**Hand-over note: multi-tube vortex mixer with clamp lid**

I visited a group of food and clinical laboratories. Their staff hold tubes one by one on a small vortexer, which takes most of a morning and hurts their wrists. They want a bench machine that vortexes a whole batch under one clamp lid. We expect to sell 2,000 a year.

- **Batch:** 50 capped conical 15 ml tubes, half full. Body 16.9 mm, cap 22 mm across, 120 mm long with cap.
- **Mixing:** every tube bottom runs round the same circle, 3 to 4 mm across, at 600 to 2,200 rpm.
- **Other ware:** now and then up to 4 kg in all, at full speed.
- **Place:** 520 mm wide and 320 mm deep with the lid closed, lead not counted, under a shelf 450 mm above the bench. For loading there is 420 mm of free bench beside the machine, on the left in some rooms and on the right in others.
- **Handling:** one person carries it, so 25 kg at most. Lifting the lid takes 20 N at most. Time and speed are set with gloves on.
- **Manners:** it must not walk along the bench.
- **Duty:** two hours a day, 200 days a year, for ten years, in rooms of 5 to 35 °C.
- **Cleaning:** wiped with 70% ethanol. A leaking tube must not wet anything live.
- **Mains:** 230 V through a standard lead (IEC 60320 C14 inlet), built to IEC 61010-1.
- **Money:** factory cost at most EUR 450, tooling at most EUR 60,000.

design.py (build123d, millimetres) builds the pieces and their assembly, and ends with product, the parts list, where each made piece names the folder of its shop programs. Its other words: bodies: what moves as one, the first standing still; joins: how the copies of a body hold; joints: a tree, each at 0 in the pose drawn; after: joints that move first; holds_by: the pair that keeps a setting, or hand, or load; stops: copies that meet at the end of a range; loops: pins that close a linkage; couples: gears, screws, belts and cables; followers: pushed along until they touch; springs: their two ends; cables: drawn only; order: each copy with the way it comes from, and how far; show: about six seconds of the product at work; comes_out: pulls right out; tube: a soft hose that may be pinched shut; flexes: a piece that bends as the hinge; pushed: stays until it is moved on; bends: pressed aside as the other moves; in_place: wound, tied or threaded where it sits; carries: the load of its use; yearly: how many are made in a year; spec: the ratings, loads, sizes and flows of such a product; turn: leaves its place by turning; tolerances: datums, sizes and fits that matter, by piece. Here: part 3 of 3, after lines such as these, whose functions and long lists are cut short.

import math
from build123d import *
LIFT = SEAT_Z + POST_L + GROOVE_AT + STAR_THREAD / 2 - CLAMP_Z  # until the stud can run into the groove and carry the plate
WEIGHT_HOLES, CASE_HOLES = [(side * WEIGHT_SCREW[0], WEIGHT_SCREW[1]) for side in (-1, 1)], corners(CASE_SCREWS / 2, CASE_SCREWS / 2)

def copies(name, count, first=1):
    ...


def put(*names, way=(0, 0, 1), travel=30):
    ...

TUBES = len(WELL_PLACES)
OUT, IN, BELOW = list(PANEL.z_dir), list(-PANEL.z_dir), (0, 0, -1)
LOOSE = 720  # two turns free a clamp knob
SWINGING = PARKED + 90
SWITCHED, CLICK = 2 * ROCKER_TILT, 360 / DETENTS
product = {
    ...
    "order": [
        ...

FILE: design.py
        {"group": "spindle", "steps": [
            put("Spindle housing-1"), put("Upper bearing inner ring-1", "Upper bearing outer ring-1"),
            {"group": "crank", "steps": [
                put("Eccentric-1"), put("Counterweight-1", travel=40), put(copies("Weight screw, thread lock", 2)),
                {"group": "bearing", "steps": [put("Bearing holder-1"), put("Bearing inner ring-1", "Bearing outer ring-1", way=BELOW), put("Bore circlip-1", way=BELOW)]},
                put("@bearing"), put("Shaft circlip-1"),
                put("Spindle pulley-1", way=BELOW, travel=80), put("Pulley screw, thread lock-3", way=(0, 1, 0), travel=60), put("Pulley screw, thread lock-4", way=(-1, 0, 0), travel=60)]},
            put("@crank", travel=70),  # a tube through the empty lower seat backs the upper bearing's inner ring
            put("Lower bearing inner ring-1", "Lower bearing outer ring-1", way=BELOW, travel=40),  # one punch on both rings; the journal's end and the flange are backed
            put("Spindle circlip-1", way=BELOW), put("Lower weight-1", way=BELOW), put("Set screw, thread lock-1", way=(0, 1, 0), travel=60)]},
        put("@spindle"), *[{"put": [f"Spindle screw, thread lock-{k}"], "path": [[0, 0, 35], [2 * x, 0, 0]]} for k, (x, _) in enumerate(CASE_HOLES, 1)],
        {"group": "drive", "steps": [
            put("Motor bridge-1"), put("Motor-1", "Motor shaft-1", way=BELOW, travel=100), put(copies("Motor screw, thread lock", 4)),
            put("Motor pulley-1"), put("Pulley screw, thread lock-1", way=(0, 1, 0)), put("Pulley screw, thread lock-2", way=(1, 0, 0))]},
        put("@drive", travel=90), {"put": ["Belt-1"], "in_place": "wound"}, put(copies("Bridge washer", 4)), put(copies("Bridge screw, thread lock", 4)),
        {"group": "mains", "steps": [
            put("Mains box-1"), put("Earth stud-1"), put("Earth washer-1", way=BELOW, travel=70), put("Earth tag-1", "Earth tag sleeve-1", way=BELOW, travel=70),
            put("Lock washer-1", way=BELOW, travel=70), put("Earth nut-1", way=BELOW, travel=70), put("Grommet-1", way=(1, 0, 0)),
            put("Power supply-1", way=BELOW, travel=70), put(copies("Supply screw, thread lock", 4), way=(0, -1, 0)),
            put("Mains inlet-1", "Mains rocker-1", *[copies(name, 2) for name in ("Rocker spring", "Rocker plunger", "Contact blade")], way=(0, 1, 0), travel=40)]},
        put("@mains", way=(0, 1, 0), travel=80), put(copies("Box screw, thread lock", 4)),
        put("Apron-1"), put(copies("Apron screw, thread lock", 3)), put(copies("Cable clip", 2)), put(copies("Clip washer", 2)), put(copies("Clip screw, thread lock", 2)),
        put(copies("Column", 4)), put(copies("Column screw, thread lock", 4), way=BELOW),
        *[put(f"Mount lower plate-{k}", f"Mount rubber-{k}", f"Mount upper plate-{k}") for k in range(1, 5)], put(copies("Support", 4)),
        {"group": "cover", "steps": [
            put("Housing-1"), put(copies("Insert", 4), way=BELOW, travel=100),
            put(copies("Board standoff", 6), way=IN, travel=180), put(copies("Panel screw, nylon patch", 6), way=OUT),
            {"group": "controls", "steps": [put("Control board-1"), put("Display-1", "Display segments-1", way=OUT),
                                            *[put(f"Encoder-{k}", f"Encoder shaft-{k}", f"Detent spring-{k}", f"Snap dome-{k}", way=OUT) for k in (1, 2)]]},
            put("@controls", way=IN, travel=180), put(copies("Board screw, thread lock", 6), way=IN),
            put("Window pane-1", way=OUT), put("Overlay-1", way=OUT), put(copies("Control knob", 2), way=OUT),
            put(copies("Trim ring", 2)), put(copies("Standoff", 4), way=BELOW, travel=100)]},
        put("@cover", travel=120), put(copies("Housing screw, thread lock", 4), way=BELOW),
        *[step for k in range(1, 5) for step in ({"group": f"foot {k}", "steps": [put(f"Foot bolt-{k}"), put(f"Foot-{k}", way=BELOW)]}, put(f"@foot {k}", way=BELOW))],
        {"group": "pan", "steps": [put("Tray-1"), put("Tray rim-1", way=(0, -1, 0), travel=110), put("Tray rim-2", way=(0, 1, 0), travel=110)]},
        put("@pan"), put(copies("Holder screw, thread lock", 4), travel=50), put(copies("Tray screw, thread lock", 4), travel=50),  # each support is leant over to meet its screw
        put("Lower pad-1", travel=40),
        put(copies("Post", 2), travel=150), put(copies("Post bolt, thread lock", 2), way=BELOW, travel=40), put("Post extension-1"),
        put("Rack-1", travel=260), *[put(f"Tube-{k}", f"Tube cap-{k}", travel=240) for k in range(1, TUBES + 1)],
        {"group": "lid", "steps": [
            put("Clamp plate-1"), put(copies("Collar stud", 8)),  # the plate is painted after this step
            *[step for k in (1, 2) for step in ({"group": f"collar {k}", "steps": [put(f"Collar-{k}"), put(f"Sleeve-{k}", travel=40)]}, put(f"@collar {k}", way=BELOW))],
            put(copies("Collar nut", 8), way=BELOW), put("Upper pad-1", way=BELOW)]},
        put("@lid", travel=130), put("Clamp knob-1", "Clamp stud-1", way=(-1, 0, 0)), put("Clamp knob-2", "Clamp stud-2", way=(1, 0, 0)),
    ],
    "show": [
        {"move": {"mains": SWITCHED, "speed.turn": 180}, "seconds": 0.5}, {"light": True, "move": {"motor": 4320}, "seconds": 2.5, "steady": True},
        {"move": {"left clamp": LOOSE, "right clamp": LOOSE}, "seconds": 0.6}, {"move": {"plate.slide": LIFT}, "seconds": 0.9},
        {"move": {"right clamp": SWINGING}, "seconds": 0.6}, {"move": {"plate.turn": -100}, "seconds": 1.2},
    ],
}
